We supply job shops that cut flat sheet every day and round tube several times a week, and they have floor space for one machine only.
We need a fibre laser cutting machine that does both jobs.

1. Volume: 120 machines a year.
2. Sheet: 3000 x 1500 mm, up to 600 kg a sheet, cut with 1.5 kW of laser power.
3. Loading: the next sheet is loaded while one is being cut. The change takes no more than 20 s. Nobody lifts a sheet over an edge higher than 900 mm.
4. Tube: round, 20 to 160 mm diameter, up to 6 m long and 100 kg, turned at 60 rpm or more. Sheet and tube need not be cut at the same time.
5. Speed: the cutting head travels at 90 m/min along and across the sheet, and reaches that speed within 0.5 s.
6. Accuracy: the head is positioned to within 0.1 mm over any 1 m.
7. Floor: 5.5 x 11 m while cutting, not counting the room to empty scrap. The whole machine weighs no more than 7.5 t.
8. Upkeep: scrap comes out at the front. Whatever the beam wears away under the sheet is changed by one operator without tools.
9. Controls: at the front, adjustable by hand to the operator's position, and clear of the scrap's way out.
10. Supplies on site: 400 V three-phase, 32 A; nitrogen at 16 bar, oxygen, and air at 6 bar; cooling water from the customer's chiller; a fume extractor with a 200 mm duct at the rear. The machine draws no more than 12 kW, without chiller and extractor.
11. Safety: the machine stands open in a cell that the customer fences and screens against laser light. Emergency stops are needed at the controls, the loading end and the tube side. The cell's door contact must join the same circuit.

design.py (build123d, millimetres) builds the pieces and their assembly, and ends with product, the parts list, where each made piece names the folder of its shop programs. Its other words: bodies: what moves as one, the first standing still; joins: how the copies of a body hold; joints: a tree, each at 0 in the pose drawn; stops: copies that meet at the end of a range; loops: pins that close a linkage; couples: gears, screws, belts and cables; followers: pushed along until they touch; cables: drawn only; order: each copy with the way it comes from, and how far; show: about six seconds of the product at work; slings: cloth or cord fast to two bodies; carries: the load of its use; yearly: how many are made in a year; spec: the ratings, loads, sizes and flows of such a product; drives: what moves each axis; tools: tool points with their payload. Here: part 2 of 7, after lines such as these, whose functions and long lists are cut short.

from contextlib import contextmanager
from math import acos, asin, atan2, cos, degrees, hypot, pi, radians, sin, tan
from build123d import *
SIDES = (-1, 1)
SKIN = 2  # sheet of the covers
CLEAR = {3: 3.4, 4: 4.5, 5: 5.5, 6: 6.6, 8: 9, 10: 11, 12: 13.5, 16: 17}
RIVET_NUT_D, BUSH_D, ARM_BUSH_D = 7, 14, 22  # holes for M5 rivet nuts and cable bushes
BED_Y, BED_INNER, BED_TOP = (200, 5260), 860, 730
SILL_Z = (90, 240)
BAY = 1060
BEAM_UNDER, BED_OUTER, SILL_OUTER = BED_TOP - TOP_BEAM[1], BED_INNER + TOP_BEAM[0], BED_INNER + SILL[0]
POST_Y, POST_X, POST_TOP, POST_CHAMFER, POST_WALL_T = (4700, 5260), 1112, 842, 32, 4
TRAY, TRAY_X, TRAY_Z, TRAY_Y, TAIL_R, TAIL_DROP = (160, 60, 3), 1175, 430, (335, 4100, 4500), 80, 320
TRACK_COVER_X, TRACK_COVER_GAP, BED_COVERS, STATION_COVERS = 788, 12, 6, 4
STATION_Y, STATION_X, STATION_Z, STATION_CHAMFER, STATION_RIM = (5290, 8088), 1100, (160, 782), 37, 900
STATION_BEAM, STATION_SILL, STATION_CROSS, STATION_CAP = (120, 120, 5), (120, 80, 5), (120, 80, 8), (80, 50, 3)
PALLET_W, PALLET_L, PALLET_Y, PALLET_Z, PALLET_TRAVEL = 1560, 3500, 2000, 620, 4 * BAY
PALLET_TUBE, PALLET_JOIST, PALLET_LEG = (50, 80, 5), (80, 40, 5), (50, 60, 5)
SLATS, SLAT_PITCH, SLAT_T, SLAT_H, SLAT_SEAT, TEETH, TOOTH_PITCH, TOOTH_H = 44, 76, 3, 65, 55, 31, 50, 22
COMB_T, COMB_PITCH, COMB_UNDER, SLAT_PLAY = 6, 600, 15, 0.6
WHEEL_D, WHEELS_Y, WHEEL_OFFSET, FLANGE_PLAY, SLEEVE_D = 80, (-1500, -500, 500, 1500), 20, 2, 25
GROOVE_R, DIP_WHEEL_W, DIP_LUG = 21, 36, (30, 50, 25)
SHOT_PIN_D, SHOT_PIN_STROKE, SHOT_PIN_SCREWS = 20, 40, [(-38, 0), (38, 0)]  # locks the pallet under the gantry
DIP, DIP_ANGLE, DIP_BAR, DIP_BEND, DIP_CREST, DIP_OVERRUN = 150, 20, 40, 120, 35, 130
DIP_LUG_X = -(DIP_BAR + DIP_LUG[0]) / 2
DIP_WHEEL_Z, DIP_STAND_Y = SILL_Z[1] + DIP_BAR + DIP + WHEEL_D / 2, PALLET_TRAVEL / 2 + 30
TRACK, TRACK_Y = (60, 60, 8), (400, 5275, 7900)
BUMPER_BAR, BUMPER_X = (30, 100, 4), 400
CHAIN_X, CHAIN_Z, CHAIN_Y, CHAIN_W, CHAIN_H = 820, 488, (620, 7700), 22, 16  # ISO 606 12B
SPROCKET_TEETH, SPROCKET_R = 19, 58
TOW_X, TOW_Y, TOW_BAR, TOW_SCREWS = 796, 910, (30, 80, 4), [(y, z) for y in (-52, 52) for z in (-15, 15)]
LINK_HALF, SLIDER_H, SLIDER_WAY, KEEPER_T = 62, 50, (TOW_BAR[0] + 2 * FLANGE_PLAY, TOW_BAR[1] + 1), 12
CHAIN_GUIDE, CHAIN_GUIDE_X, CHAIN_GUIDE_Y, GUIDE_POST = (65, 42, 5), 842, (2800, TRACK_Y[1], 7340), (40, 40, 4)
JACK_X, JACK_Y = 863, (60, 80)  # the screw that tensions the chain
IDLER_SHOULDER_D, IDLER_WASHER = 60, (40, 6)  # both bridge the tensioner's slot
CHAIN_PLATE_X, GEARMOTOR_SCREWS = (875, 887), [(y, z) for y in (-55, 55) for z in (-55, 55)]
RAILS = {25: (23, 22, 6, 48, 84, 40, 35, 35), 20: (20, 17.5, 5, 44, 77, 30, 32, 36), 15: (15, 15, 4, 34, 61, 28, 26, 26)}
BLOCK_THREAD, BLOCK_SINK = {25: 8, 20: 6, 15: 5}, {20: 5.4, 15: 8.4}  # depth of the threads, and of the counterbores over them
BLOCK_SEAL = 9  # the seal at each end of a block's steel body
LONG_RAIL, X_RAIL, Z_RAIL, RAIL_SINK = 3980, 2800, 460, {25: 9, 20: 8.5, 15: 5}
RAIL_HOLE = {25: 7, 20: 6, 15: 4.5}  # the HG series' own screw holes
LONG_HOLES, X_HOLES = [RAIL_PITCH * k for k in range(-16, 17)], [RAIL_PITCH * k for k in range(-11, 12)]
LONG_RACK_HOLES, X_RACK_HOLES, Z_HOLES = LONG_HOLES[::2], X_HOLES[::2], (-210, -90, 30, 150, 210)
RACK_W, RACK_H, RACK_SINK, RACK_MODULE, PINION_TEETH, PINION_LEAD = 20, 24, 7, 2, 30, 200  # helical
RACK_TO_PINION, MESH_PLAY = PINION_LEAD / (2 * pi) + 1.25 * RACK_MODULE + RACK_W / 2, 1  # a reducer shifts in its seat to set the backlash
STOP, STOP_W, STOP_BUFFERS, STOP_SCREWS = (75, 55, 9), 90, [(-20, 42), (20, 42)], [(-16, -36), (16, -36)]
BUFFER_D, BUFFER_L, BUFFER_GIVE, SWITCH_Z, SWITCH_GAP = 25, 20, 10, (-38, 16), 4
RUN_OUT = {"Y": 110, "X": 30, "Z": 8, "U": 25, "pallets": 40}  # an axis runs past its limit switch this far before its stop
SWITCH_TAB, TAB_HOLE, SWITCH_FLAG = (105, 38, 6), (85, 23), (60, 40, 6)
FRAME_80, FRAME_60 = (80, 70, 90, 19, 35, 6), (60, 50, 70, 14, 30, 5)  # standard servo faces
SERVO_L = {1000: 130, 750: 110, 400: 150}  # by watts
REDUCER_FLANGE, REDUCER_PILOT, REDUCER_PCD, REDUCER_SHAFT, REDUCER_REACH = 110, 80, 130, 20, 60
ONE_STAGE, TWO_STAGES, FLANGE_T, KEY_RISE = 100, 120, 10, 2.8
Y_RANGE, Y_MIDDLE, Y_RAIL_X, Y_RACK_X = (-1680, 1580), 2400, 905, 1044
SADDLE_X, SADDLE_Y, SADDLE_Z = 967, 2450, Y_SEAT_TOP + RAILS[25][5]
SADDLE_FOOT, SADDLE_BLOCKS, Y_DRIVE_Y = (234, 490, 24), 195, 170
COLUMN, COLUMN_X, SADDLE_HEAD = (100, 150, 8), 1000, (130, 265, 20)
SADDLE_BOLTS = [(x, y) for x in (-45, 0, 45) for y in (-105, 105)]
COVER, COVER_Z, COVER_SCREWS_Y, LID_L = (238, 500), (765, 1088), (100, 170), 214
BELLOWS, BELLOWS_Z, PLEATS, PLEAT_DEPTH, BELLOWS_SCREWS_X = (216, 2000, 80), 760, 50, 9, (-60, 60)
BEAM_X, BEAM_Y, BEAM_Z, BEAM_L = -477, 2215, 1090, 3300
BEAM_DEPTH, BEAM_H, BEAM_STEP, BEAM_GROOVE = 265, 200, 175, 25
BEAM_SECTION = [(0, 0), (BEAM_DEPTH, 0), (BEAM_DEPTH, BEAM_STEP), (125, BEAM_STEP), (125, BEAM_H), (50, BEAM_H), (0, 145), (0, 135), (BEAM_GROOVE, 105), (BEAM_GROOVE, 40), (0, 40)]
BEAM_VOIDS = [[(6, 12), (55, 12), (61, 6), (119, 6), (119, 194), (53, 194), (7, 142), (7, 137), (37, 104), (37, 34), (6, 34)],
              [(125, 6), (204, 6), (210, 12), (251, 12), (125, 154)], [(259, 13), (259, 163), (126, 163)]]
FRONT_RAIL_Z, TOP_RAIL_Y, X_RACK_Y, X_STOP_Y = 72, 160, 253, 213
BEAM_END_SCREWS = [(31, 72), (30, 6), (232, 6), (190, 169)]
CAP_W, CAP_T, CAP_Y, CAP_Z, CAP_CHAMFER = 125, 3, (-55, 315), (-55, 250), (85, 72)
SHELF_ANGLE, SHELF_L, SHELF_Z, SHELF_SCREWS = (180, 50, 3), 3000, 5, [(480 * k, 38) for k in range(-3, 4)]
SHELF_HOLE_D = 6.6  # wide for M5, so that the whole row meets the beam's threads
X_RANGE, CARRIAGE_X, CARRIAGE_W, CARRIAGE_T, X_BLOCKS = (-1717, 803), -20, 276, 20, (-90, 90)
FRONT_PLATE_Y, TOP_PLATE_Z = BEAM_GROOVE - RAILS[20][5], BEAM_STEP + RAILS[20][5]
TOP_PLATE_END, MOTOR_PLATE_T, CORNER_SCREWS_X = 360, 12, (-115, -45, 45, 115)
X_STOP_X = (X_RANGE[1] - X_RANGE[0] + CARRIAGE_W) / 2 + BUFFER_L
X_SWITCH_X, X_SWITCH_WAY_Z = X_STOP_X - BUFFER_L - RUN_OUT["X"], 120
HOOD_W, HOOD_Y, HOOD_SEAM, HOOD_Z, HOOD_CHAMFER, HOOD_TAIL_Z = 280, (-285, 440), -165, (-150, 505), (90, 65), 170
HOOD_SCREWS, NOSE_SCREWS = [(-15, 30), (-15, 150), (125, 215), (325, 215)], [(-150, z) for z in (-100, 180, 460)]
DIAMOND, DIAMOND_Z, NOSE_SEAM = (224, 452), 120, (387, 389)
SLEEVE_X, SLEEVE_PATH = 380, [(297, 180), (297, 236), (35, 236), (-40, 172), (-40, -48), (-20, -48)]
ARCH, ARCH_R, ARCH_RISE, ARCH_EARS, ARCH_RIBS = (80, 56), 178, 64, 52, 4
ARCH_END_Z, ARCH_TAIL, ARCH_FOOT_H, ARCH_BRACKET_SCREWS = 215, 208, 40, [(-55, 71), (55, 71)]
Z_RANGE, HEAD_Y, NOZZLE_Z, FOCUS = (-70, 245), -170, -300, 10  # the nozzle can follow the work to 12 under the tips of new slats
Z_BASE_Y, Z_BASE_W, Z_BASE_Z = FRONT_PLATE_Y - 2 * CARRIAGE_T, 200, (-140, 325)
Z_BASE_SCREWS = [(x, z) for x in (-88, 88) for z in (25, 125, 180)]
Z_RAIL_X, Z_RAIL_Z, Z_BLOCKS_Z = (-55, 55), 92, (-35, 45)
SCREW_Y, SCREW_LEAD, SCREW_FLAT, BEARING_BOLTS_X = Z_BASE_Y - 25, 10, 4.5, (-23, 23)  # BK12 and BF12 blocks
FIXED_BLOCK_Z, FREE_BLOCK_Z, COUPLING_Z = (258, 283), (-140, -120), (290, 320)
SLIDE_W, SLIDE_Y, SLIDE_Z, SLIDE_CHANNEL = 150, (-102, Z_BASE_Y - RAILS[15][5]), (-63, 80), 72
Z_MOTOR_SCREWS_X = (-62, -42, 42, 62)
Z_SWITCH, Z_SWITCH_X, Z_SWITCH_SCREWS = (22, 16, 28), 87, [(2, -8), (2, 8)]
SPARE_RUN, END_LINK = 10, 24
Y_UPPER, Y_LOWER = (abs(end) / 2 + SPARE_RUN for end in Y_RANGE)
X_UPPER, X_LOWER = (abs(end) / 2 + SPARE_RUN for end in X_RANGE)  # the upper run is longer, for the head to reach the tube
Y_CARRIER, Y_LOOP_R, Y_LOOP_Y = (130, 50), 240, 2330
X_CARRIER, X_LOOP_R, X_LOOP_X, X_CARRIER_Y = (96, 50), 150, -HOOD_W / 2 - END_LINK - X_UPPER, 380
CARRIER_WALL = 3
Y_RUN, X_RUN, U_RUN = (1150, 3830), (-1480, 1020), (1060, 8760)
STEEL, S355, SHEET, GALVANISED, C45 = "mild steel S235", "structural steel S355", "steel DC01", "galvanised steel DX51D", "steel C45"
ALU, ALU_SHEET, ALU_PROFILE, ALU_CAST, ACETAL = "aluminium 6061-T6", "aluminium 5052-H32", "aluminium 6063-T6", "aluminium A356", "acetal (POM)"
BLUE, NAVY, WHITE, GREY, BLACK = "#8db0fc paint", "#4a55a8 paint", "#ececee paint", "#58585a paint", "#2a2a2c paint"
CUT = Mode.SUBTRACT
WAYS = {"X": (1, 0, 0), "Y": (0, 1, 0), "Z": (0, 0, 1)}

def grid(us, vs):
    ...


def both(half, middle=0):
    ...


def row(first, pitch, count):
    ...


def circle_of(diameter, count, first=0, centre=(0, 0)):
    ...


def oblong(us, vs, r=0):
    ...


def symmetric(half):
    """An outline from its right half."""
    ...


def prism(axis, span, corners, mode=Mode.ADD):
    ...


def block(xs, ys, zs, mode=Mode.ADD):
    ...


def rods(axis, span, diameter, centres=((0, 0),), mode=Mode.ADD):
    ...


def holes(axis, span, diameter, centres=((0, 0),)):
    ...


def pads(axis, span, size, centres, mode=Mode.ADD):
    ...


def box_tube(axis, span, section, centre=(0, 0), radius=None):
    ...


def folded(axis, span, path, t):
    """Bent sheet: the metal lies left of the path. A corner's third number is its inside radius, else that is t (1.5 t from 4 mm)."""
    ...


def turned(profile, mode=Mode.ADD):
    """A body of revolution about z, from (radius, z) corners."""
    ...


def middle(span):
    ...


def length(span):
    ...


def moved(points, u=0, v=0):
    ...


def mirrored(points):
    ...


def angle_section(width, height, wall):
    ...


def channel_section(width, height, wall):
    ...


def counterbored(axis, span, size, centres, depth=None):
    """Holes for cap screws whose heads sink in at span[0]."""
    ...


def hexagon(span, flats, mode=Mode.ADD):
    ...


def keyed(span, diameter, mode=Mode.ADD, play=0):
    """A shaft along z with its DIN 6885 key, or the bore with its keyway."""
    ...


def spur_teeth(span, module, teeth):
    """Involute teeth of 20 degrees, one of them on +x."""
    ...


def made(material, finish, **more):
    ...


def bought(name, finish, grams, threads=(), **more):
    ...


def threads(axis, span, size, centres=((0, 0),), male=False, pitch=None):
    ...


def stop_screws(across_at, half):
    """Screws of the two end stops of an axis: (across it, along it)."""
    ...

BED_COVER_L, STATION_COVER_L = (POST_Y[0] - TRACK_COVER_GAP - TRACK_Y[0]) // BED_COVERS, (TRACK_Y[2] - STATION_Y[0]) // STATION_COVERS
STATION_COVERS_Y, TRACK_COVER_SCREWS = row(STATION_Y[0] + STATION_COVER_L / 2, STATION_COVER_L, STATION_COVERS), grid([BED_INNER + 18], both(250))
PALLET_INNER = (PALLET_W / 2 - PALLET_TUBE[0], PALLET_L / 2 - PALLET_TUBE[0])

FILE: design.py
@made(STEEL, BLACK)
def make_slat_comb():  # straddles the joists, and is welded to their tops and sides and to the pallet's end
    with BuildPart() as part:
        block(both(COMB_T / 2), (0.5, PALLET_INNER[1]), (COMB_UNDER, PALLET_TUBE[1]))
        pads("Z", (0, PALLET_JOIST[1]), (COMB_T, PALLET_JOIST[0] + 1), grid([0], (0, BAY)), CUT)
        pads("Z", (SLAT_SEAT, PALLET_TUBE[1]), (COMB_T, SLAT_T + SLAT_PLAY), grid([0], row(SLAT_PITCH / 2, SLAT_PITCH, SLATS // 2)), CUT)
    return part.part


@made(STEEL, "blackened steel")
def make_slat():  # its black is mill scale, oiled
    with BuildPart() as part:
        half, inner, ear, root = TEETH * TOOTH_PITCH / 2, PALLET_INNER[0] - 1, PALLET_TUBE[1] - SLAT_SEAT + 1, SLAT_H - TOOTH_H
        teeth = [p for x in row(half, -TOOTH_PITCH, TEETH) for p in ((x, root), (x - TOOTH_PITCH / 2, SLAT_H))]
        prism("Y", both(SLAT_T / 2), [(-half, root), (-half, ear), (-inner, ear), (-inner, 0), (inner, 0), (inner, ear), (half, ear), *teeth])
    return part.part


@made(STEEL, BLACK)
def make_pallet_leg():
    with BuildPart() as part:
        axle = DIP_WHEEL_Z - PALLET_Z
        box_tube("Z", (axle - 28, 0), PALLET_LEG)
        holes("X", both(PALLET_LEG[0]), SLEEVE_D, [(0, axle)])
    return part.part


@made(STEEL, BLACK)
def make_axle_sleeve():
    with BuildPart() as part:
        rods("X", both(PALLET_TUBE[0] / 2), SLEEVE_D)
        holes("X", both(PALLET_TUBE[0]), CLEAR[16])
    return part.part


@bought("flanged track roller 80 x 32 on two sealed ball bearings, M16 stud", "steel", 1500, threads("Z", (-70, -40), 16, male=True), material="steel")
def make_track_roller():  # wheel and stud are drawn as one
    with BuildPart() as part:
        r = WHEEL_D / 2
        turned([(0, -70), (8, -70), (8, 0), (15, 0), (15, 12), (r + 8, 12), (r + 8, WHEEL_OFFSET - FLANGE_PLAY), (r, WHEEL_OFFSET - FLANGE_PLAY), (r, 52, 2), (0, 52)])
    return part.part


@bought("U-groove track roller 80 x 36 for 40 round bar, on two sealed ball bearings, M16 stud", "steel", 1800, threads("Z", (-70, -40), 16, male=True), material="steel")
def make_dip_roller():  # wheel and stud are drawn as one
    with BuildPart() as part:
        rim, centre = WHEEL_D / 2 + 8, WHEEL_OFFSET + DIP_BAR / 2
        near, far = both(DIP_WHEEL_W / 2, centre)
        turned([(0, -70), (8, -70), (8, 0), (15, 0), (15, near), (rim, near), (rim, far), (0, far)])
        with Locations((0, 0, centre)):
            Torus(WHEEL_D / 2 + GROOVE_R, GROOVE_R, mode=CUT)
    return part.part


SHOT_PIN, SHOT_PIN_Y = "shot pin air cylinder 40 x 40 with guided, hardened pin 20 and two end sensors, 6 bar", PALLET_Y - (PALLET_L - PALLET_TUBE[0]) / 2


@made(STEEL, GREY)
def make_shot_pin_plate():
    with BuildPart() as part:
        prism("Z", (0, FLANGE_T), oblong(both(50), (-PALLET_TUBE[0] / 2 - BUFFER_L - BUMPER_BAR[0], 28), 5))
        holes("Z", (0, FLANGE_T), SHOT_PIN_D + 2)
        holes("Z", (0, FLANGE_T), 8, SHOT_PIN_SCREWS)
    return part.part


@bought(SHOT_PIN, "aluminium", 750, material="aluminium")
def make_shot_pin_barrel():
    with BuildPart() as part:
        prism("Z", (-100, 0), oblong(both(27), both(27), 5))
        prism("Z", (-FLANGE_T, 0), oblong(both(48), both(20), 5))
        holes("Z", (-FLANGE_T, 0), CLEAR[8], SHOT_PIN_SCREWS)
        holes("Z", (-50 - SHOT_PIN_STROKE, -35), 40)
        holes("Z", (-35, 0), SHOT_PIN_D)
    return part.part


@bought(SHOT_PIN, "steel", 330, material="hardened steel")
def make_shot_pin():
    with BuildPart() as part:
        r = SHOT_PIN_D / 2 - 0.04
        turned([(0, -50), (19.95, -50), (19.95, -35), (r, -35), (r, 28), (4, 45), (0, 45)])
    return part.part


@made(STEEL, BLACK)
def make_switch_flag():  # under both ends of the dipping pallet only, so that the two switches tell the pallets apart
    with BuildPart() as part:
        long, high, t = SWITCH_FLAG
        block(both(t / 2), (0, long), (-high, 0))
    return part.part


@made(STEEL, BLACK)
def make_tow_spacer():
    with BuildPart() as part:
        prism("X", (0, 6), oblong(both(110), (10, 70), 5))
    return part.part


@made(STEEL, BLACK)
def make_tow_arm():
    with BuildPart() as part:
        strand = CHAIN_Z + SPROCKET_R - PALLET_Z
        prism("X", (-10, 0), symmetric([(LINK_HALF + 6, strand - 28, 5), (100, 20, 5), (100, 60, 5)]))
        with Locations(*[Plane((-10, y, strand + z), z_dir=(-1, 0, 0)) for y, z in TOW_SCREWS]):
            CounterSinkHole(CLEAR[6] / 2, 6.72, 10, 90)
    return part.part


@made(STEEL, "steel")
def make_tow_bar():
    with BuildPart() as part:
        box_tube("Z", (CHAIN_Z - SPROCKET_R - 30 - PALLET_Z, 0), TOW_BAR)
    return part.part


@made("phosphor bronze", "bronze")
def make_tow_slider():
    with BuildPart() as part:
        span = (-SLIDER_WAY[0] / 2, TOW_X - (PALLET_W - PALLET_TUBE[0]) / 2)
        prism("X", span, oblong(both(LINK_HALF), both(SLIDER_H / 2), 3))
        block(both(SLIDER_WAY[0] / 2), both(SLIDER_WAY[1] / 2), both(SLIDER_H), CUT)
        holes("X", span, CLEAR[6], TOW_SCREWS)
    return part.part


@made("phosphor bronze", "bronze")
def make_slider_keeper():
    with BuildPart() as part:
        prism("X", (-KEEPER_T, 0), oblong(both(LINK_HALF), both(SLIDER_H / 2), 3))
        holes("X", (-KEEPER_T, 0), CLEAR[6], TOW_SCREWS)
    return part.part


def chain_guide(span):
    """The channel that carries the lower strand and keeps its link level."""
    prism("Y", span, [(-v, u) for u, v in channel_section(*CHAIN_GUIDE)])


@made(STEEL, GREY)
def make_bed_chain_guide():
    with BuildPart() as part:
        chain_guide(CHAIN_GUIDE_Y[:2])
    return part.part


@made(STEEL, GREY)
def make_station_chain_guide():
    with BuildPart() as part:
        chain_guide(CHAIN_GUIDE_Y[1:])
    return part.part


@made(STEEL, GREY)
def make_guide_post():
    with BuildPart() as part:
        box_tube("Z", (SILL_Z[1], CHAIN_Z - SPROCKET_R - CHAIN_GUIDE[0] / 2), GUIDE_POST)
    return part.part


@made(STEEL, GREY)
def make_tension_lug():
    with BuildPart() as part:
        block((-18, CHAIN_PLATE_X[0] - JACK_X), JACK_Y, both(20))
        holes("Y", JACK_Y, 12)
    return part.part


@made(STEEL, GREY)
def make_bed_track():
    with BuildPart() as part:
        prism("Y", both(length(TRACK_Y[:2]) / 2), angle_section(*TRACK))
    return part.part


@made(STEEL, GREY)
def make_station_track():
    with BuildPart() as part:
        prism("Y", both(length(TRACK_Y[1:]) / 2), angle_section(*TRACK))
    return part.part


@made(SHEET, BLACK)
def make_bed_track_cover():
    with BuildPart() as part:
        folded("Y", both((BED_COVER_L - TRACK_COVER_GAP) / 2), [(BED_INNER, BED_TOP - 40), (BED_INNER, BED_TOP), (TRACK_COVER_X, BED_TOP)], SKIN)
    return part.part


@made(STEEL, BLACK)
def make_station_track_cover():
    with BuildPart() as part:
        prism("Z", (0, 3), oblong((TRACK_COVER_X, STATION_RIM), both((STATION_COVER_L - TRACK_COVER_GAP) / 2), 3))
        holes("Z", (0, 3), CLEAR[5], TRACK_COVER_SCREWS)
    return part.part


DIP_FLAT = PALLET_TRAVEL / 2 - DIP_CREST - DIP / tan(radians(DIP_ANGLE))
DIP_RISE = [(DIP_FLAT, 0), (PALLET_TRAVEL / 2 - DIP_CREST, DIP), (PALLET_TRAVEL / 2 + DIP_OVERRUN, DIP)]
DIP_SCREWS = [(-DIP_STAND_Y, DIP), (-BAY, 0), (0, 0), (BAY, 0), (DIP_STAND_Y, DIP)]


@made(S355, "steel")
def make_dip_track():  # round bar, from which slag and slugs fall off
    with BuildPart() as part:
        corners = [(0, y, z + DIP_BAR / 2) for y, z in sorted(mirrored(DIP_RISE))]
        with BuildLine() as path:
            FilletPolyline(*corners, radius=DIP_BEND)
        with BuildSketch(Plane(corners[0], z_dir=WAYS["Y"])) as section:
            Circle(DIP_BAR / 2)
        sweep(section.sketch, path.line)
    return part.part


@made(STEEL, "steel")
def make_dip_track_lug():
    with BuildPart() as part:
        block(both(DIP_LUG[0] / 2), both(DIP_LUG[1] / 2), (0, DIP_LUG[2]))
        holes("Z", (0, DIP_LUG[2]), CLEAR[8])
    return part.part


@made(STEEL, GREY)
def make_dip_stand():
    with BuildPart() as part:
        prism("Y", both(30), [(10 - v, u + DIP / 2) for u, v in channel_section(DIP, 60, 10)])
        holes("Z", (DIP / 2, DIP), 8, [(DIP_LUG_X, 0)])
    return part.part


@made(STEEL, GREY)
def make_gearmotor_plate():
    with BuildPart() as part:
        block((0, length(CHAIN_PLATE_X)), both(120), (SILL_Z[1] - CHAIN_Z, BED_TOP - STATION_BEAM[1] - CHAIN_Z))
        holes("X", (0, 20), 90)
        holes("X", (0, 20), CLEAR[10], GEARMOTOR_SCREWS)
    return part.part


@made(STEEL, GREY)
def make_tensioner_plate():
    with BuildPart() as part:
        block((0, length(CHAIN_PLATE_X)), both(90), (SILL_Z[1] - CHAIN_Z, BEAM_UNDER - CHAIN_Z))
        with BuildSketch(Plane.YZ):
            SlotOverall(60, CLEAR[16])
        extrude(amount=20, mode=CUT)
    return part.part


GEARMOTOR = "worm gear motor size 90, 30:1, 400 V 2.2 kW, with brake"


@bought(GEARMOTOR, GREY, 36000, threads("Z", (0, 20), 10, GEARMOTOR_SCREWS), material="aluminium")
def make_pallet_gearmotor():
    with BuildPart() as part:
        prism("Z", (0, 140), oblong(both(103), (-160, 103), 30))
        rods("Z", (-5, 0), 89.5)
        rods("X", (-430, -103), 130, [(-90, 70)])
        block((-300, -200), (-30, 15), (25, 115))
        holes("Z", (-5, 120), 35.1)
        holes("Z", (0, 20), 10, GEARMOTOR_SCREWS)
    return part.part


@bought(GEARMOTOR, "steel", 1500, material="steel")
def make_gearmotor_shaft():
    with BuildPart() as part:
        rods("Z", (-20, 119.9), 35)
        keyed((CHAIN_X - CHAIN_W / 2 - CHAIN_PLATE_X[1], -20), 35, play=0.03)
    return part.part


def sprocket():
    rods("Z", both(5.5), 2 * SPROCKET_R + 9)
    holes("Z", both(5.5), 12.4, circle_of(2 * SPROCKET_R, SPROCKET_TEETH))
    rods("Z", both(CHAIN_W / 2), 2 * SPROCKET_R - CHAIN_H)


@bought("sprocket 12B-1, 19 teeth, hardened, bore 35 with keyway", "blackened steel", 1900, threads("Y", (35, 17.5), 8, [(0, 24)]), material="steel")
def make_drive_sprocket():
    with BuildPart() as part:
        sprocket()
        rods("Z", (0, 36), 70)
        keyed((-20, 36), 35, CUT)
        holes("Y", (0, 35), 8, [(0, 24)])
    return part.part


IDLER = "idler sprocket 12B-1, 19 teeth, on a ball bearing with M16 stud, shoulder 60"


@bought(IDLER, "blackened steel", 1300, material="steel")
def make_idler_sprocket():
    with BuildPart() as part:
        sprocket()
        holes("Z", both(20), 30.1)
    return part.part


@bought(IDLER, "steel", 1140, threads("Z", (88, 60), 16, male=True), material="steel")
def make_idler_stud():
    with BuildPart() as part:
        side, shoulder, r = CHAIN_W / 2 + 0.1, CHAIN_PLATE_X[0] - CHAIN_X, IDLER_SHOULDER_D / 2
        turned([(0, -16), (20, -16), (20, -side), (15, -side), (15, side), (r, side), (r, shoulder), (8, shoulder), (8, 88), (0, 88)])
    return part.part


CHAIN = "roller chain 12B-1, endless, with two attachment links"


@bought(CHAIN, "blackened steel", 17000, material="steel")
def make_pallet_chain():  # its links are drawn as one band
    with BuildPart() as part:
        for width, mode in ((2 * SPROCKET_R + CHAIN_H, Mode.ADD), (2 * SPROCKET_R - CHAIN_H + 0.1, CUT)):
            with BuildSketch(Plane.YZ):
                SlotCenterToCenter(length(CHAIN_Y), width)
            extrude(amount=CHAIN_W / 2, both=True, mode=mode)
        holes("X", both(5.8), 2 * SPROCKET_R + 10, grid(both(length(CHAIN_Y) / 2), [0]))
    return part.part


@bought(CHAIN, "blackened steel", 1600, threads("X", (TOW_X - CHAIN_X, 16), 6, TOW_SCREWS), material="steel")
def make_attachment_link():
    with BuildPart() as part:
        shoe = CHAIN_GUIDE[0] / 2 - CHAIN_GUIDE[2] - 1
        prism("X", (TOW_X - CHAIN_X, 16), symmetric([(LINK_HALF - 10, -shoe), (LINK_HALF, 4 - shoe), (LINK_HALF, shoe - 4), (LINK_HALF - 10, shoe)]))
        block(both(CHAIN_W / 2 + 0.1), both(LINK_HALF), both(CHAIN_H / 2 + 0.1), CUT)
        holes("X", (TOW_X - CHAIN_X, 16), 6, TOW_SCREWS)
    return part.part


# ---- Guides, racks, stops and drives that the axes share. Rails run along y and stand on z = 0.

GUIDE = {size: f"linear ball guide HG{size}, rail with sealed blocks and steel scrapers" for size in RAILS}
RACK_SET = "rack and pinion set, module 2 helical, 30 teeth, hardened and ground"


def rail_section(size, play=0):
    half, height = RAILS[size][0] / 2 + play, RAILS[size][1]
    return symmetric([(half, 0), (half, 0.3 * height), (half - 2, 0.42 * height), (half - 2, 0.6 * height), (half, 0.72 * height), (half, height + play)])


def rail(size, long, stations):
    prism("Y", both(long / 2), rail_section(size))
    counterbored("Z", (RAILS[size][1], 0), RAILS[size][2], grid([0], stations), RAIL_SINK[size])
    holes("Z", (0, RAILS[size][1]), RAIL_HOLE[size], grid([0], stations))


def block_holes(size, centres=((0, 0),), crosswise=False):
    spacing = RAILS[size][6:][::-1 if crosswise else 1]
    return [p for u, v in centres for p in grid(both(spacing[0] / 2, u), both(spacing[1] / 2, v))]


def block_threads(size):
    return threads("Z", (RAILS[size][5], RAILS[size][5] - BLOCK_THREAD[size]), RAILS[size][2], block_holes(size))


def guide_block(size):
    _, _, screw, width, long, height, _, _ = RAILS[size]
    block(both(width / 2), both(long / 2 - BLOCK_SEAL), (5, height))
    block(both(width / 2 - 1), both(long / 2), (5, height - 1))
    prism("Y", both(long / 2), rail_section(size, 0.05), CUT)
    holes("Z", (height - BLOCK_THREAD[size], height), screw, block_holes(size))


@bought(GUIDE[25], "steel", 12800, material="steel")
def make_long_rail():
    with BuildPart() as part:
        rail(25, LONG_RAIL, LONG_HOLES)
    return part.part


@bought(GUIDE[20], "steel", 6200, material="steel")
def make_x_rail():
    with BuildPart() as part:
        rail(20, X_RAIL, X_HOLES)
    return part.part


@bought(GUIDE[15], "steel", 670, material="steel")
def make_z_rail():
    with BuildPart() as part:
        rail(15, Z_RAIL, Z_HOLES)
    return part.part


@bought(GUIDE[25], "steel", 510, block_threads(25), material="steel")
def make_guide_block_25():
    with BuildPart() as part:
        guide_block(25)
    return part.part


@bought(GUIDE[20], "steel", 300, block_threads(20), material="steel")
def make_guide_block_20():
    with BuildPart() as part:
        guide_block(20)
    return part.part


@bought(GUIDE[15], "steel", 180, block_threads(15), material="steel")
def make_guide_block_15():
    with BuildPart() as part:
        guide_block(15)
    return part.part


def rack(long, stations):  # drawn to the roots of its teeth
    block(both(RACK_W / 2), both(long / 2), (0, RACK_H))
    counterbored("Z", (RACK_H, 0), 6, grid([0], stations), RACK_SINK)


@bought(RACK_SET, "blackened steel", 16000, material="steel")
def make_long_rack():
    with BuildPart() as part:
        rack(LONG_RAIL, LONG_RACK_HOLES)
    return part.part


@bought(RACK_SET, "blackened steel", 11200, material="steel")
def make_x_rack():
    with BuildPart() as part:
        rack(X_RAIL, X_RACK_HOLES)
    return part.part


PINION_SET_SCREW = (0, 28 - REDUCER_REACH)


@bought(RACK_SET, "steel", 600, threads("Y", (22, 10), 6, [PINION_SET_SCREW]), material="steel")
def make_rack_pinion():  # its teeth are drawn straight
    with BuildPart() as part:
        spur_teeth((-REDUCER_REACH, 22 - REDUCER_REACH), PINION_LEAD / pi / PINION_TEETH, PINION_TEETH)
        rods("Z", (-REDUCER_REACH, 34 - REDUCER_REACH), 44)
        keyed((-REDUCER_REACH, 0), REDUCER_SHAFT, CUT)
        holes("Y", (0, 22), 6, [PINION_SET_SCREW])
    return part.part


@made(S355, "zinc steel")
def make_end_stop():
    with BuildPart() as part:
        prism("X", both(STOP_W / 2), [(-u, v) for u, v in angle_section(*STOP)])
        holes("Z", (0, STOP[2]), CLEAR[6], STOP_SCREWS)
        holes("Y", (-STOP[2], 0), 6, STOP_BUFFERS)
    return part.part


@bought("polyurethane rubber buffer 25 x 20 with M6 stud, 90 Shore A, 25 J in 10 mm", "black rubber", 15, threads("Z", (0, -10), 6, male=True))
def make_buffer():
    with BuildPart() as part:
        turned([(0, -10), (3, -10), (3, 0), (BUFFER_D / 2, 0), (BUFFER_D / 2, BUFFER_L, 2), (0, BUFFER_L)])
    return part.part


@bought("inductive limit switch M12 x 1, flush, range 6 on any metal, 24 V, normally closed", "chrome", 30, threads("Z", SWITCH_Z, 12, male=True, pitch=1), material="brass")
def make_limit_switch():
    with BuildPart() as part:
        rods("Z", SWITCH_Z, 12)
    return part.part


@bought("inductive limit switch, block 22 x 16 x 28, range 6, 24 V, normally closed", "black plastic", 25)
def make_z_limit_switch():
    with BuildPart() as part:
        block(both(Z_SWITCH[0] / 2), (-Z_SWITCH[1], 0), both(Z_SWITCH[2] / 2))
        holes("Y", (-Z_SWITCH[1], 0), CLEAR[4], Z_SWITCH_SCREWS)
    return part.part


@bought("lock nut M12 x 1", "chrome", 4, threads("Z", (0, 4), 12, pitch=1), material="brass")
def make_switch_nut():
    with BuildPart() as part:
        hexagon((0, 4), 17)
        holes("Z", (0, 4), 12)
    return part.part


SERVO = {1000: "AC servo motor 230 V 1 kW, 3.2 N m, 80 frame, 23-bit encoder", 750: "AC servo motor 230 V 750 W, 2.4 N m, 80 frame, 23-bit encoder",
         400: "AC servo motor 230 V 400 W, 1.27 N m, 60 frame, 23-bit encoder, 24 V brake"}


def servo_stator(frame, long):
    """Its face lies on z = 0 and its shaft points down."""
    size, pilot, pcd, shaft, _, screw = frame
    prism("Z", (0, long - 25), oblong(both(size / 2), both(size / 2), 5))
    pads("Z", (FLANGE_T, long), (28, 28), circle_of(size * 2 ** 0.5, 4, 45), CUT)
    rods("Z", (long - 25, long), size - 8)  # encoder cap
    block(both(12), (0, size / 2 + 10), (long - 24, long - 2))  # socket for the hybrid cable
    rods("Z", (-3, 0), pilot - 0.04)
    holes("Z", (0, FLANGE_T), CLEAR[screw], circle_of(pcd, 4, 45))
    holes("Z", (-3, long - 12), shaft + 0.1)
    holes("Z", (14, long - 34), size / 2 + 1)


def servo_rotor(frame, long):
    size, _, _, shaft, reach, _ = frame
    rods("Z", (-8, long - 13), shaft)
    keyed((-reach, -8), shaft, play=0.03)
    rods("Z", (14.1, long - 34.1), size / 2)


@bought(SERVO[1000], BLACK, 2500, material="aluminium")
def make_servo_stator_1000():
    with BuildPart() as part:
        servo_stator(FRAME_80, SERVO_L[1000])
    return part.part


@bought(SERVO[1000], "steel", 900, material="steel")
def make_servo_rotor_1000():
    with BuildPart() as part:
        servo_rotor(FRAME_80, SERVO_L[1000])
    return part.part


@bought(SERVO[750], BLACK, 2000, material="aluminium")
def make_servo_stator_750():
    with BuildPart() as part:
        servo_stator(FRAME_80, SERVO_L[750])
    return part.part


@bought(SERVO[750], "steel", 750, material="steel")
def make_servo_rotor_750():
    with BuildPart() as part:
        servo_rotor(FRAME_80, SERVO_L[750])
    return part.part


@bought(SERVO[400], BLACK, 1300, material="aluminium")
def make_servo_stator_400():
    with BuildPart() as part:
        servo_stator(FRAME_60, SERVO_L[400])
    return part.part


@bought(SERVO[400], "steel", 500, material="steel")
def make_servo_rotor_400():
    with BuildPart() as part:
        servo_rotor(FRAME_60, SERVO_L[400])
    return part.part


REDUCER = {ratio: f"planetary reducer {ratio}:1, 90 frame, sealed, with keyed input hub" for ratio in (5, 10, 16)}
REDUCER_L = {5: ONE_STAGE, 10: ONE_STAGE, 16: TWO_STAGES}
REDUCER_SCREWS, SERVO_SCREWS = circle_of(REDUCER_PCD, 4, 45), circle_of(FRAME_80[2], 4, 45)


def reducer_case(long):
    prism("Z", (0, FLANGE_T), oblong(both(REDUCER_FLANGE / 2), both(REDUCER_FLANGE / 2), 6))
    rods("Z", (FLANGE_T, long - 30), 90)
    prism("Z", (long - 30, long), oblong(both(FRAME_80[0] / 2), both(FRAME_80[0] / 2), 5))
    turned([(0, -5), (REDUCER_PILOT / 2 - 1, -5), (REDUCER_PILOT / 2 - 0.02, -4), (REDUCER_PILOT / 2 - 0.02, 0), (0, 0)])
    turned([(0, -5), (12.55, -5), (12.55, 15), (35, 15), (35, long - 50), (20.05, long - 50), (20.05, long - 8), (14, long - 8), (14, long - 4), (35, long - 4), (35, long), (0, long)], CUT)
    holes("Z", (0, FLANGE_T), CLEAR[8], REDUCER_SCREWS)
    holes("Z", (long - 14, long), 6, SERVO_SCREWS)


def reducer_output(long):
    rods("Z", (15.1, long - 50.1), 68)  # planet carrier
    rods("Z", (34 - REDUCER_REACH, 16), 25)
    keyed((-REDUCER_REACH, 34 - REDUCER_REACH), REDUCER_SHAFT, play=0.03)


def reducer_input(long):
    rods("Z", (long - 49.9, long - 8.1), 40)
    keyed((long - 38, long), FRAME_80[3], CUT)


def case_threads(long):
    return threads("Z", (long, long - 14), 6, SERVO_SCREWS)


@bought(REDUCER[5], "aluminium", 1900, case_threads(ONE_STAGE), material="steel")
def make_reducer_case_5():
    with BuildPart() as part:
        reducer_case(ONE_STAGE)
    return part.part


@bought(REDUCER[5], "steel", 1000, material="steel")
def make_reducer_output_5():
    with BuildPart() as part:
        reducer_output(ONE_STAGE)
    return part.part

@bought(REDUCER[5], "steel", 300, material="steel")
def make_reducer_input_5():
    with BuildPart() as part:
        reducer_input(ONE_STAGE)
    return part.part


@bought(REDUCER[10], "aluminium", 1900, case_threads(ONE_STAGE), material="steel")
def make_reducer_case_10():
    with BuildPart() as part:
        reducer_case(ONE_STAGE)
    return part.part


@bought(REDUCER[10], "steel", 1000, material="steel")
def make_reducer_output_10():
    with BuildPart() as part:
        reducer_output(ONE_STAGE)
    return part.part


@bought(REDUCER[10], "steel", 300, material="steel")
def make_reducer_input_10():
    with BuildPart() as part:
        reducer_input(ONE_STAGE)
    return part.part


@bought(REDUCER[16], "aluminium", 2300, case_threads(TWO_STAGES), material="steel")
def make_reducer_case_16():
    with BuildPart() as part:
        reducer_case(TWO_STAGES)
    return part.part


@bought(REDUCER[16], "steel", 1500, threads("Z", (-REDUCER_REACH, 19 - REDUCER_REACH), 8), material="steel")
def make_reducer_output_16():
    with BuildPart() as part:
        reducer_output(TWO_STAGES)
        holes("Z", (-REDUCER_REACH, 19 - REDUCER_REACH), 8)
    return part.part


@bought(REDUCER[16], "steel", 300, material="steel")
def make_reducer_input_16():
    with BuildPart() as part:
        reducer_input(TWO_STAGES)
    return part.part


def run_screws(span):
    return [(0, span[0] + 12), (0, span[1] - 12)]


def end_link(section, at, z):
    box_tube("Y", (at, at + END_LINK), (*section, CARRIER_WALL), (0, z), 6)


def carrier_run(section, span, fixed):
    """A cable carrier's trough, with the link at its fixed end."""
    prism("Y", span, channel_section(section[0] + 2 * CARRIER_WALL + 1, 24, CARRIER_WALL))
    holes("Z", (0, CARRIER_WALL), CLEAR[5], run_screws(span))
    end_link(section, fixed, loop_lift(section))


def loop_lift(section):
    """Height of the lower run's middle above the tray."""
    return CARRIER_WALL + section[1] / 2


def carrier_loop(section, radius, upper=0, lower=0, ribs=0):
    """The bend about x, bulging to -y, and its straight runs; the links are drawn as one sleeve"""
    with BuildSketch(Plane.XZ, mode=Mode.PRIVATE) as sleeve:
        RectangleRounded(*section, 6)
        RectangleRounded(section[0] - 2 * CARRIER_WALL, section[1] - 2 * CARRIER_WALL, 6 - CARRIER_WALL, mode=CUT)
        if ribs:
            with GridLocations(section[0] / ribs, section[1], ribs - 1, 2):
                Rectangle(6, 4, mode=CUT)
    revolve(Pos(0, 0, radius) * sleeve.sketch, Axis.X, 180)
    for run, z in ((upper, radius), (lower, -radius)):
        if run:
            extrude(Pos(0, 0, z) * sleeve.sketch, run, dir=WAYS["Y"])


# ---- Gantry

Y_DRIVE = (Y_RACK_X - RACK_TO_PINION - SADDLE_X, Y_DRIVE_Y)
Y_BLOCKS = grid([Y_RAIL_X - SADDLE_X], both(SADDLE_BLOCKS))
COVER_SCREW_Z, LID_SCREW, EAR_Z = SADDLE_Z + SADDLE_FOOT[2] / 2, (140, COVER_Z[1] - 16), BELLOWS[2] + 10
COVER_SCREWS = [(side * y, COVER_SCREW_Z) for side in SIDES for y in COVER_SCREWS_Y]


@made(ALU, "aluminium")
def make_saddle_foot():  # the welded saddle is set up on its reducer's seat, and its foot and head are milled parallel to that
    with BuildPart() as part:
        width, long, t = SADDLE_FOOT
        prism("Z", both(t / 2), oblong(both(width / 2), both(long / 2), 6))
        holes("Z", both(t), CLEAR[6], block_holes(25, Y_BLOCKS))
        holes("Z", both(t), REDUCER_PILOT + MESH_PLAY, [Y_DRIVE])
        holes("Z", both(t), 8, moved(REDUCER_SCREWS, *Y_DRIVE))
        for side in SIDES:
            holes("X", (side * width / 2, side * (width / 2 - 13)), 5, moved(COVER_SCREWS, v=-COVER_SCREW_Z))
    return part.part


@made(ALU, "aluminium")
def make_left_saddle_foot():
    with BuildPart() as part:
        mirror(make_saddle_foot(), Plane.YZ)
    return part.part


@made(ALU, "aluminium")
def make_saddle_column():
    with BuildPart() as part:
        box_tube("Z", (0, BEAM_Z - SADDLE_HEAD[2] - SADDLE_Z - SADDLE_FOOT[2]), COLUMN)
        holes("X", both(COLUMN[0]), 40, [(0, 128)])
    return part.part


@made(ALU, "aluminium")
def make_saddle_head():
    with BuildPart() as part:
        prism("Z", (-SADDLE_HEAD[2], 0), oblong(both(SADDLE_HEAD[0] / 2), both(SADDLE_HEAD[1] / 2), 8))
        holes("Z", (-SADDLE_HEAD[2], 0), CLEAR[8], SADDLE_BOLTS)
    return part.part


@made(ALU_SHEET, WHITE)
def make_saddle_cover():  # two of them close a saddle
    with BuildPart() as part:
        x, y = COVER[0] / 2, COVER[1] / 2
        folded("Z", COVER_Z, [(SKIN + 0.5 - x, -y), (x, -y), (x, y)], SKIN)
        block(both(BELLOWS[0] / 2 - 12), (-y, 0), (0, BELLOWS_Z + 62), CUT)
        holes("X", (0, x), CLEAR[5], [*COVER_SCREWS, *mirrored([LID_SCREW])])
        holes("Y", (-y, 0), RIVET_NUT_D, grid(BELLOWS_SCREWS_X, [BELLOWS_Z + EAR_Z]))
    return part.part


@made(ALU_SHEET, WHITE)
def make_saddle_lid():
    with BuildPart() as part:
        x, top, end = COVER[0] / 2 - SKIN, COVER_Z[1], COVER[1] / 2 - 2 * SKIN
        folded("Y", (end - LID_L, end), [(x, top - 28), (x, top), (-x, top), (-x, top - 28)], SKIN)
        holes("X", both(x), RIVET_NUT_D, [LID_SCREW])
        prism("Z", both(5, top), oblong(both(60), both(28, end), 8), CUT)
    return part.part


WAY_COVER = "flame-proof bellows 216 x 80 with end plates, 300 to 3700 long"


def pleated(inset):
    width, long, height = BELLOWS
    folds = [(POST_WALL_T + (long - POST_WALL_T - SKIN) * k / (2 * PLEATS), inset + PLEAT_DEPTH * (k % 2)) for k in range(2 * PLEATS + 1)]
    with BuildPart(mode=Mode.PRIVATE) as hull:
        prism("Z", (0, height + 1), symmetric([(width / 2 - depth, y) for y, depth in folds]))
        prism("X", both(width), [(folds[0][0], 2 * height), *[(y, height - depth) for y, depth in folds], (folds[-1][0], 2 * height)], CUT)
    return hull.part


def bellows_rim(span):
    width, _, height = BELLOWS
    prism("Y", span, symmetric([(width / 2 - 12, 62), (width / 2 - 12, 0), (width / 2, 0), (width / 2, height)]))


@bought(WAY_COVER, "black fabric", 2000, material="fabric")
def make_bellows():
    with BuildPart() as part:
        add(pleated(0) - pleated(1))
        bellows_rim((POST_WALL_T, POST_WALL_T + 1))
        bellows_rim((BELLOWS[1] - SKIN - 1, BELLOWS[1] - SKIN))
    return part.part


@bought(WAY_COVER, BLACK, 540, threads("Y", (0, POST_WALL_T), 5, grid(BELLOWS_SCREWS_X, [BELLOWS[2] / 2])), material="steel")
def make_bellows_end_plate():
    with BuildPart() as part:
        block(both(BELLOWS[0] / 2), (0, POST_WALL_T), (0, BELLOWS[2]))
        holes("Y", (0, POST_WALL_T), 5, grid(BELLOWS_SCREWS_X, [BELLOWS[2] / 2]))
    return part.part


@bought(WAY_COVER, BLACK, 120, material="steel")
def make_bellows_frame():
    with BuildPart() as part:
        span = (BELLOWS[1] - SKIN, BELLOWS[1])
        bellows_rim(span)
        block(both(75), span, (BELLOWS[2], EAR_Z + 8))
        holes("Y", span, CLEAR[5], grid(BELLOWS_SCREWS_X, [EAR_Z]))
    return part.part


Y_CHAIN, X_CHAIN, U_CHAIN = "cable carrier 44 x 124, R240, 2450 long, with trough", "cable carrier 44 x 90, R150, 1800 long, with trough", "gliding cable carrier 30 x 46, R180, 4370 long, with trough"
Y_LOOP_Z = TRAY_Z + TRAY[2] + loop_lift(Y_CARRIER) + Y_LOOP_R
Y_TONGUE, Y_TONGUE_Z = both(20, Y_UPPER + END_LINK + 20), Y_LOOP_R - Y_CARRIER[1] / 2
Y_TONGUE_SCREWS, Y_BRACKET_SCREWS = grid(both(45), [middle(Y_TONGUE)]), [*COVER_SCREWS[2:], LID_SCREW]


@bought(Y_CHAIN, "black plastic", 4500, material="PA6")
def make_y_carrier_run():
    with BuildPart() as part:
        carrier_run(Y_CARRIER, Y_RUN, Y_LOOP_Y + Y_LOWER)
    return part.part


@bought(Y_CHAIN, "black plastic", 2500, material="PA6")
def make_y_carrier_loop():
    with BuildPart() as part:
        carrier_loop(Y_CARRIER, Y_LOOP_R)
    return part.part


@bought(Y_CHAIN, "black plastic", 100, material="PA6")
def make_y_carrier_end():
    with BuildPart() as part:
        end_link(Y_CARRIER, Y_UPPER, Y_LOOP_R)
        block(both(56), Y_TONGUE, (Y_TONGUE_Z, Y_TONGUE_Z + CARRIER_WALL))
        holes("Z", both(5, Y_TONGUE_Z), CLEAR[5], Y_TONGUE_SCREWS)
    return part.part


@made(STEEL, WHITE)
def make_y_carrier_bracket():  # reaches back to the carrier's moving end, and brings the leads forward on its top
    with BuildPart() as part:
        x, reach, low, high = COVER[0] / 2, TRAY_X - SADDLE_X + 65, Y_LOOP_Z + Y_TONGUE_Z - 3, BEAM_Z + 24
        front, foot, (tongue, back) = COVER_SCREWS_Y[0] - 14, COVER_SCREW_Z - 15, (y + Y_LOOP_Y - SADDLE_Y for y in Y_TONGUE)
        shelf = (COVER[1] / 2, tongue - 30)
        prism("X", (x, x + 3), [(front, foot, 6), (COVER_SCREWS_Y[1] + 20, foot, 6), (shelf[0] + 60, low + 6, 40), (back, low + 6), (back, low + 60), (shelf[1], high - 6), (shelf[0], high - 6), (front, COVER_Z[1] - 4, 6)])
        folded("Y", (tongue, back), [(x, low + 30), (x, low), (reach, low)], 3)
        folded("Y", shelf, [(reach, high), (x, high), (x, high - 30)], 3)
        holes("X", both(5, x), CLEAR[5], Y_BRACKET_SCREWS)
        holes("Z", both(5, low), RIVET_NUT_D, moved(Y_TONGUE_SCREWS, TRAY_X - SADDLE_X, Y_LOOP_Y - SADDLE_Y))
    return part.part


BEAM_BOLTS = [p for side in SIDES for p in moved(SADDLE_BOLTS, side * COLUMN_X - BEAM_X, BEAM_DEPTH / 2)]


@made(ALU_PROFILE, WHITE)
def make_beam():  # the seats of rails, rack and saddles are milled from pads on the extrusion
    with BuildPart() as part:
        prism("X", both(BEAM_L / 2), [(*p, 2) for p in BEAM_SECTION])
        for void in BEAM_VOIDS:
            prism("X", both(BEAM_L / 2), [(*p, 2) for p in void], CUT)
        holes("Y", (BEAM_GROOVE, BEAM_GROOVE + 15), 5, grid(X_HOLES, [FRONT_RAIL_Z]))
        holes("Z", (BEAM_STEP - 13, BEAM_STEP), 5, grid(X_HOLES, [TOP_RAIL_Y]))
        holes("Z", (BEAM_STEP - 13, BEAM_STEP), 6, grid(X_RACK_HOLES, [X_RACK_Y]) + [p[::-1] for p in stop_screws(X_STOP_Y, X_STOP_X)])
        holes("Z", (BEAM_STEP - 13, BEAM_STEP), 12, grid(both(X_SWITCH_X), [X_STOP_Y]))
        holes("Y", (BEAM_DEPTH - 8, BEAM_DEPTH), BUSH_D, grid(both(X_SWITCH_X), [X_SWITCH_WAY_Z]))
        holes("Z", (0, 13), 8, BEAM_BOLTS)
        holes("Y", (BEAM_DEPTH - 8, BEAM_DEPTH), 5, SHELF_SCREWS)
        for side in SIDES:
            holes("X", (side * BEAM_L / 2, side * (BEAM_L / 2 - 15)), 5, BEAM_END_SCREWS)
    return part.part


def cap_outline(inset, radius=0):
    (front, back), (low, high) = (CAP_Y[0] + inset, CAP_Y[1] - inset), (CAP_Z[0] + inset, CAP_Z[1] - inset)
    return [(y, z, radius) for y, z in ((back, low), (back, high), (front + CAP_CHAMFER[0], high), (front, high - CAP_CHAMFER[1]), (front, low))]


@made(ALU_SHEET, BLUE)
def make_cap_end():
    with BuildPart() as part:
        prism("X", both(CAP_T / 2), cap_outline(0, 2 * SKIN))
        holes("X", both(CAP_T), CLEAR[5], BEAM_END_SCREWS)
    return part.part


@made(ALU_SHEET, BLUE)
def make_cap_shell():  # open toward the carriage, whose sleeve runs into it
    with BuildPart() as part:
        folded("X", both((CAP_W - CAP_T) / 2), [(CAP_Y[1], 2), *[p[:2] for p in cap_outline(0)[1:]], (-20, CAP_Z[0])], SKIN)
    return part.part


@made(ALU_SHEET, WHITE)
def make_cap_panel():
    with BuildPart() as part:
        prism("X", both(CAP_T / 2), cap_outline(22, 15))
        holes("X", both(CAP_T), CLEAR[5], BEAM_END_SCREWS)
    return part.part


@made(ALU_PROFILE, WHITE)
def make_carrier_shelf():
    with BuildPart() as part:
        prism("X", both(SHELF_L / 2), angle_section(*SHELF_ANGLE))
        holes("Y", (0, 5), SHELF_HOLE_D, moved(SHELF_SCREWS, v=-SHELF_Z))
        holes("Z", (0, 5), RIVET_NUT_D, [(x, X_CARRIER_Y - BEAM_DEPTH) for _, x in run_screws(X_RUN)])
    return part.part


X_LOOP_Z = SHELF_Z + SHELF_ANGLE[2] + loop_lift(X_CARRIER) + X_LOOP_R
WINDOW = (X_CARRIER_Y, X_LOOP_Z + X_LOOP_R)
X_FLANGE_SCREWS = [(0, -36), (0, 36)]


@bought(X_CHAIN, "black plastic", 3000, material="PA6")
def make_x_carrier_run():
    with BuildPart() as part:
        carrier_run(X_CARRIER, X_RUN, CARRIAGE_X - BEAM_X + X_LOOP_X + X_LOWER)
    return part.part


@bought(X_CHAIN, "black plastic", 1200, material="PA6")
def make_x_carrier_loop():
    with BuildPart() as part:
        carrier_loop(X_CARRIER, X_LOOP_R)
    return part.part


@bought(X_CHAIN, "black plastic", 80, material="PA6")
def make_x_carrier_end():
    with BuildPart() as part:
        flange = (X_UPPER + END_LINK - CARRIER_WALL, X_UPPER + END_LINK)
        end_link(X_CARRIER, X_UPPER, X_LOOP_R)
        pads("Y", flange, (60, 24), moved(X_FLANGE_SCREWS, v=X_LOOP_R))
        holes("Y", flange, CLEAR[5], moved(X_FLANGE_SCREWS, v=X_LOOP_R))
    return part.part


# ---- Carriage and hood

X_DRIVE = (0, X_RACK_Y + RACK_TO_PINION)
FRONT_BLOCK_SCREWS, TOP_BLOCK_SCREWS = (block_holes(20, grid(X_BLOCKS, [at]), True) for at in (FRONT_RAIL_Z, TOP_RAIL_Y))
CORNER_SCREWS, CARRIAGE_TOP = grid(CORNER_SCREWS_X, [TOP_PLATE_Z + CARRIAGE_T / 2]), TOP_PLATE_Z + CARRIAGE_T


def hood_threads(centres):
    for side in SIDES:
        holes("X", (side * CARRIAGE_W / 2, side * (CARRIAGE_W / 2 - 13)), 5, centres)


@made(ALU, "aluminium")
def make_carriage_front():
    with BuildPart() as part:
        span = (FRONT_PLATE_Y - CARRIAGE_T, FRONT_PLATE_Y)
        prism("Y", span, oblong(both(CARRIAGE_W / 2), (5, CARRIAGE_TOP + 5), 4))
        counterbored("Y", span, 5, FRONT_BLOCK_SCREWS, BLOCK_SINK[20])
        counterbored("Y", span, 8, CORNER_SCREWS)
        holes("Y", span, 8, Z_BASE_SCREWS)
        hood_threads(HOOD_SCREWS[:2])
    return part.part


@made(ALU, "aluminium")
def make_carriage_top():
    with BuildPart() as part:
        span = (CARRIAGE_TOP, TOP_PLATE_Z)
        prism("Z", span, oblong(both(CARRIAGE_W / 2), (FRONT_PLATE_Y, TOP_PLATE_END), 4))
        counterbored("Z", span, 5, TOP_BLOCK_SCREWS, BLOCK_SINK[20])
        holes("Z", span, REDUCER_PILOT, [X_DRIVE, *grid(both(60), [80])])
        holes("Z", span, 8, moved(REDUCER_SCREWS, *X_DRIVE))
        holes("Y", (FRONT_PLATE_Y, FRONT_PLATE_Y + 20), 8, CORNER_SCREWS)
        hood_threads(HOOD_SCREWS[2:])
    return part.part


@made(ALU, "aluminium")
def make_x_motor_plate():
    with BuildPart() as part:
        prism("Z", (0, MOTOR_PLATE_T), oblong(both(REDUCER_FLANGE / 2 + 5), both(REDUCER_FLANGE / 2 + 5), 8))
        holes("Z", (0, MOTOR_PLATE_T), REDUCER_PILOT)
        holes("Z", (0, MOTOR_PLATE_T), CLEAR[8], REDUCER_SCREWS)
    return part.part


HOOD_ROOF = [(HOOD_Y[1], HOOD_TAIL_Z), (HOOD_Y[1], HOOD_Z[1] - HOOD_CHAMFER[1]), (HOOD_Y[1] - HOOD_CHAMFER[0], HOOD_Z[1]), (HOOD_SEAM, HOOD_Z[1])]
ARCH_LEGS = [(0, HEAD_Y), (0, HEAD_Y + 2 * ARCH_R)]
ARCH_SCREWS, ARCH_END_SCREWS = (grid(both(ARCH_EARS), [y]) for y in (ARCH_LEGS[1][1], HEAD_Y - 16))
ARCH_DROP, Z_CHAIN = HOOD_Z[1] + ARCH_RISE - ARCH_END_Z, "closed cable carrier 50 x 74, R178, with end brackets"


@made(ALU_SHEET, WHITE)
def make_right_hood_side():
    with BuildPart() as part:
        round_beam = [(-20, HOOD_Z[0]), (-20, 4), (-3, 4), (-3, 150), (46, 204), (170, 204), (170, 233), (275, 233), (275, HOOD_TAIL_Z)]  # cut away to pass the left saddle
        prism("X", both(SKIN / 2), [*HOOD_ROOF, (HOOD_SEAM, HOOD_Z[0]), *round_beam])
        prism("X", both(SKIN), oblong(both(46, WINDOW[0]), both(25, WINDOW[1]), 4), CUT)
        holes("X", both(SKIN), CLEAR[5], HOOD_SCREWS + NOSE_SCREWS)
    return part.part


@made(ALU_SHEET, WHITE)
def make_left_hood_side():
    with BuildPart() as part:
        add(make_right_hood_side())
        holes("X", both(SKIN), RIVET_NUT_D, moved(X_FLANGE_SCREWS, *WINDOW))
    return part.part


def arch_openings():
    pads("Z", both(5, HOOD_Z[1]), (ARCH[0] + 4, ARCH[1] + 4), ARCH_LEGS, CUT)


@made(ALU_SHEET, WHITE)
def make_hood_roof():
    with BuildPart() as part:
        folded("X", both(CARRIAGE_W / 2), HOOD_ROOF, SKIN)
        arch_openings()
        holes("Z", both(5, HOOD_Z[1]), RIVET_NUT_D, ARCH_SCREWS)
    return part.part


def diamond(margin):
    width, height = (size / 2 * (1 + margin) for size in DIAMOND)
    return [(width, DIAMOND_Z, 4), (0, DIAMOND_Z + height, 4), (-width, DIAMOND_Z, 4), (0, DIAMOND_Z - height, 4)]


def nose_sheet(span):
    x = HOOD_W / 2
    folded("Z", span, [(-x, HOOD_SEAM), (-x, HOOD_Y[0]), (x, HOOD_Y[0]), (x, HOOD_SEAM)], SKIN)


@made(ALU_SHEET, BLUE)
def make_hood_nose():
    with BuildPart() as part:
        nose_sheet((HOOD_Z[0], NOSE_SEAM[0]))
        prism("Y", both(5, HOOD_Y[0]), diamond(0), CUT)
    return part.part


@made(ALU_SHEET, BLUE)
def make_nose_brow():
    with BuildPart() as part:
        nose_sheet((NOSE_SEAM[1], HOOD_Z[1] - SKIN))
    return part.part


@made(ALU_SHEET, BLUE)
def make_nose_top():
    with BuildPart() as part:
        prism("Z", (HOOD_Z[1] - SKIN, HOOD_Z[1]), symmetric([(HOOD_W / 2, HOOD_Y[0], 2 * SKIN), (HOOD_W / 2, HOOD_SEAM)]))
        arch_openings()
    return part.part


@made(ALU_SHEET, BLUE)
def make_nose_strip():
    with BuildPart() as part:
        prism("X", both(1.5), oblong(both(28, HOOD_SEAM), (HOOD_Z[0] + 20, HOOD_Z[1] - 20), 4))
        holes("X", both(1.5), RIVET_NUT_D, NOSE_SCREWS)
    return part.part


@made("acrylic", "white plastic")
def make_diamond_pane():
    with BuildPart() as part:
        prism("Y", (0, 3), diamond(0.14))
    return part.part


@bought(Z_CHAIN, "black plastic", 1200, material="PA6")
def make_cable_arch():
    with BuildPart() as part:
        carrier_loop(ARCH, ARCH_R, ARCH_RISE + ARCH_TAIL, ARCH_DROP, ARCH_RIBS)
        block(both(ARCH[0]), (ARCH_RISE, ARCH_RISE + ARCH_TAIL), (ARCH_R - 8, ARCH_R + ARCH[1]), CUT)
        ears = moved(ARCH_END_SCREWS, v=-HEAD_Y - ARCH_R)
        pads("Y", (ARCH_DROP - CARRIER_WALL, ARCH_DROP), (26, 12), ears)
        holes("Y", (ARCH_DROP - CARRIER_WALL, ARCH_DROP), CLEAR[5], ears)
    return part.part


@bought(Z_CHAIN, "black plastic", 50, material="PA6")
def make_arch_foot():
    with BuildPart() as part:
        box_tube("Z", (0, ARCH_FOOT_H), (ARCH[0] + 2 * CARRIER_WALL + 1, ARCH[1] + 2 * CARRIER_WALL + 1, CARRIER_WALL))
        block(both(ARCH[0]), (-ARCH[1], 8 - ARCH[1] / 2), (CARRIER_WALL, ARCH_FOOT_H), CUT)  # open on the inside of the bend
        pads("Z", (0, CARRIER_WALL), (20, 14), grid(both(ARCH_EARS), [0]))
        holes("Z", (0, CARRIER_WALL), CLEAR[5], grid(both(ARCH_EARS), [0]))
    return part.part


@made(ALU_SHEET, BLACK)
def make_z_carrier_bracket():
    with BuildPart() as part:
        folded("X", both(66), [(SLIDE_Y[0], ARCH_BRACKET_SCREWS[0][1] - 9), (SLIDE_Y[0], ARCH_END_Z), (HEAD_Y - 36, ARCH_END_Z)], 3)
        prism("Z", both(5, ARCH_END_Z), oblong(both(ARCH[0] / 2 - 2), both(ARCH[1] / 2 - 2, HEAD_Y), 4), CUT)
        holes("Z", both(5, ARCH_END_Z), RIVET_NUT_D, ARCH_END_SCREWS)
        holes("Y", both(5, SLIDE_Y[0]), CLEAR[6], ARCH_BRACKET_SCREWS)
    return part.part


@made(ALU_SHEET, WHITE)
def make_beam_sleeve():
    with BuildPart() as part:
        folded("X", both((SLEEVE_X - HOOD_W / 2) / 2), SLEEVE_PATH, SKIN)
    return part.part


# ---- Head lift

BEARING_BOLTS = grid(BEARING_BOLTS_X, (middle(FREE_BLOCK_Z), middle(FIXED_BLOCK_Z)))
Z_RAIL_SCREWS, Z_MOTOR_SCREWS = moved(grid(Z_RAIL_X, Z_HOLES), v=Z_RAIL_Z), grid(Z_MOTOR_SCREWS_X, [Z_BASE_Y + CARRIAGE_T / 2])
Z_SWITCHES = [(Z_SWITCH_X, z + at + end * (RAILS[15][4] / 2 - BLOCK_SEAL - RUN_OUT["Z"])) for z, at, end in zip(Z_BLOCKS_Z, Z_RANGE, SIDES)]  # they see the guide blocks go by
BALL_SCREW = "ball screw 16 x 10 with flanged nut in its housing, paired angular contact block BK12 and floating block BF12"


@made(ALU, "aluminium")
def make_z_base():
    with BuildPart() as part:
        span = (Z_BASE_Y, Z_BASE_Y + CARRIAGE_T)
        prism("Y", span, oblong(both(Z_BASE_W / 2), Z_BASE_Z, 4))
        counterbored("Y", span, 8, Z_BASE_SCREWS)
        holes("Y", (Z_BASE_Y, Z_BASE_Y + 14), 4, Z_RAIL_SCREWS + [p for at in Z_SWITCHES for p in moved(Z_SWITCH_SCREWS, *at)])
        holes("Y", span, 6, BEARING_BOLTS)
        holes("Z", (Z_BASE_Z[1] - 18, Z_BASE_Z[1]), 6, Z_MOTOR_SCREWS)
    return part.part


@made(ALU, "aluminium")
def make_z_motor_plate():
    with BuildPart() as part:
        span = (0, MOTOR_PLATE_T)
        prism("Z", span, oblong(both(SLIDE_W / 2), (SCREW_Y - 31, Z_BASE_Y + CARRIAGE_T), 4))
        holes("Z", span, FRAME_60[1], [(0, SCREW_Y)])
        holes("Z", span, 5, circle_of(FRAME_60[2], 4, 45, (0, SCREW_Y)))
        holes("Z", span, CLEAR[6], Z_MOTOR_SCREWS)
    return part.part
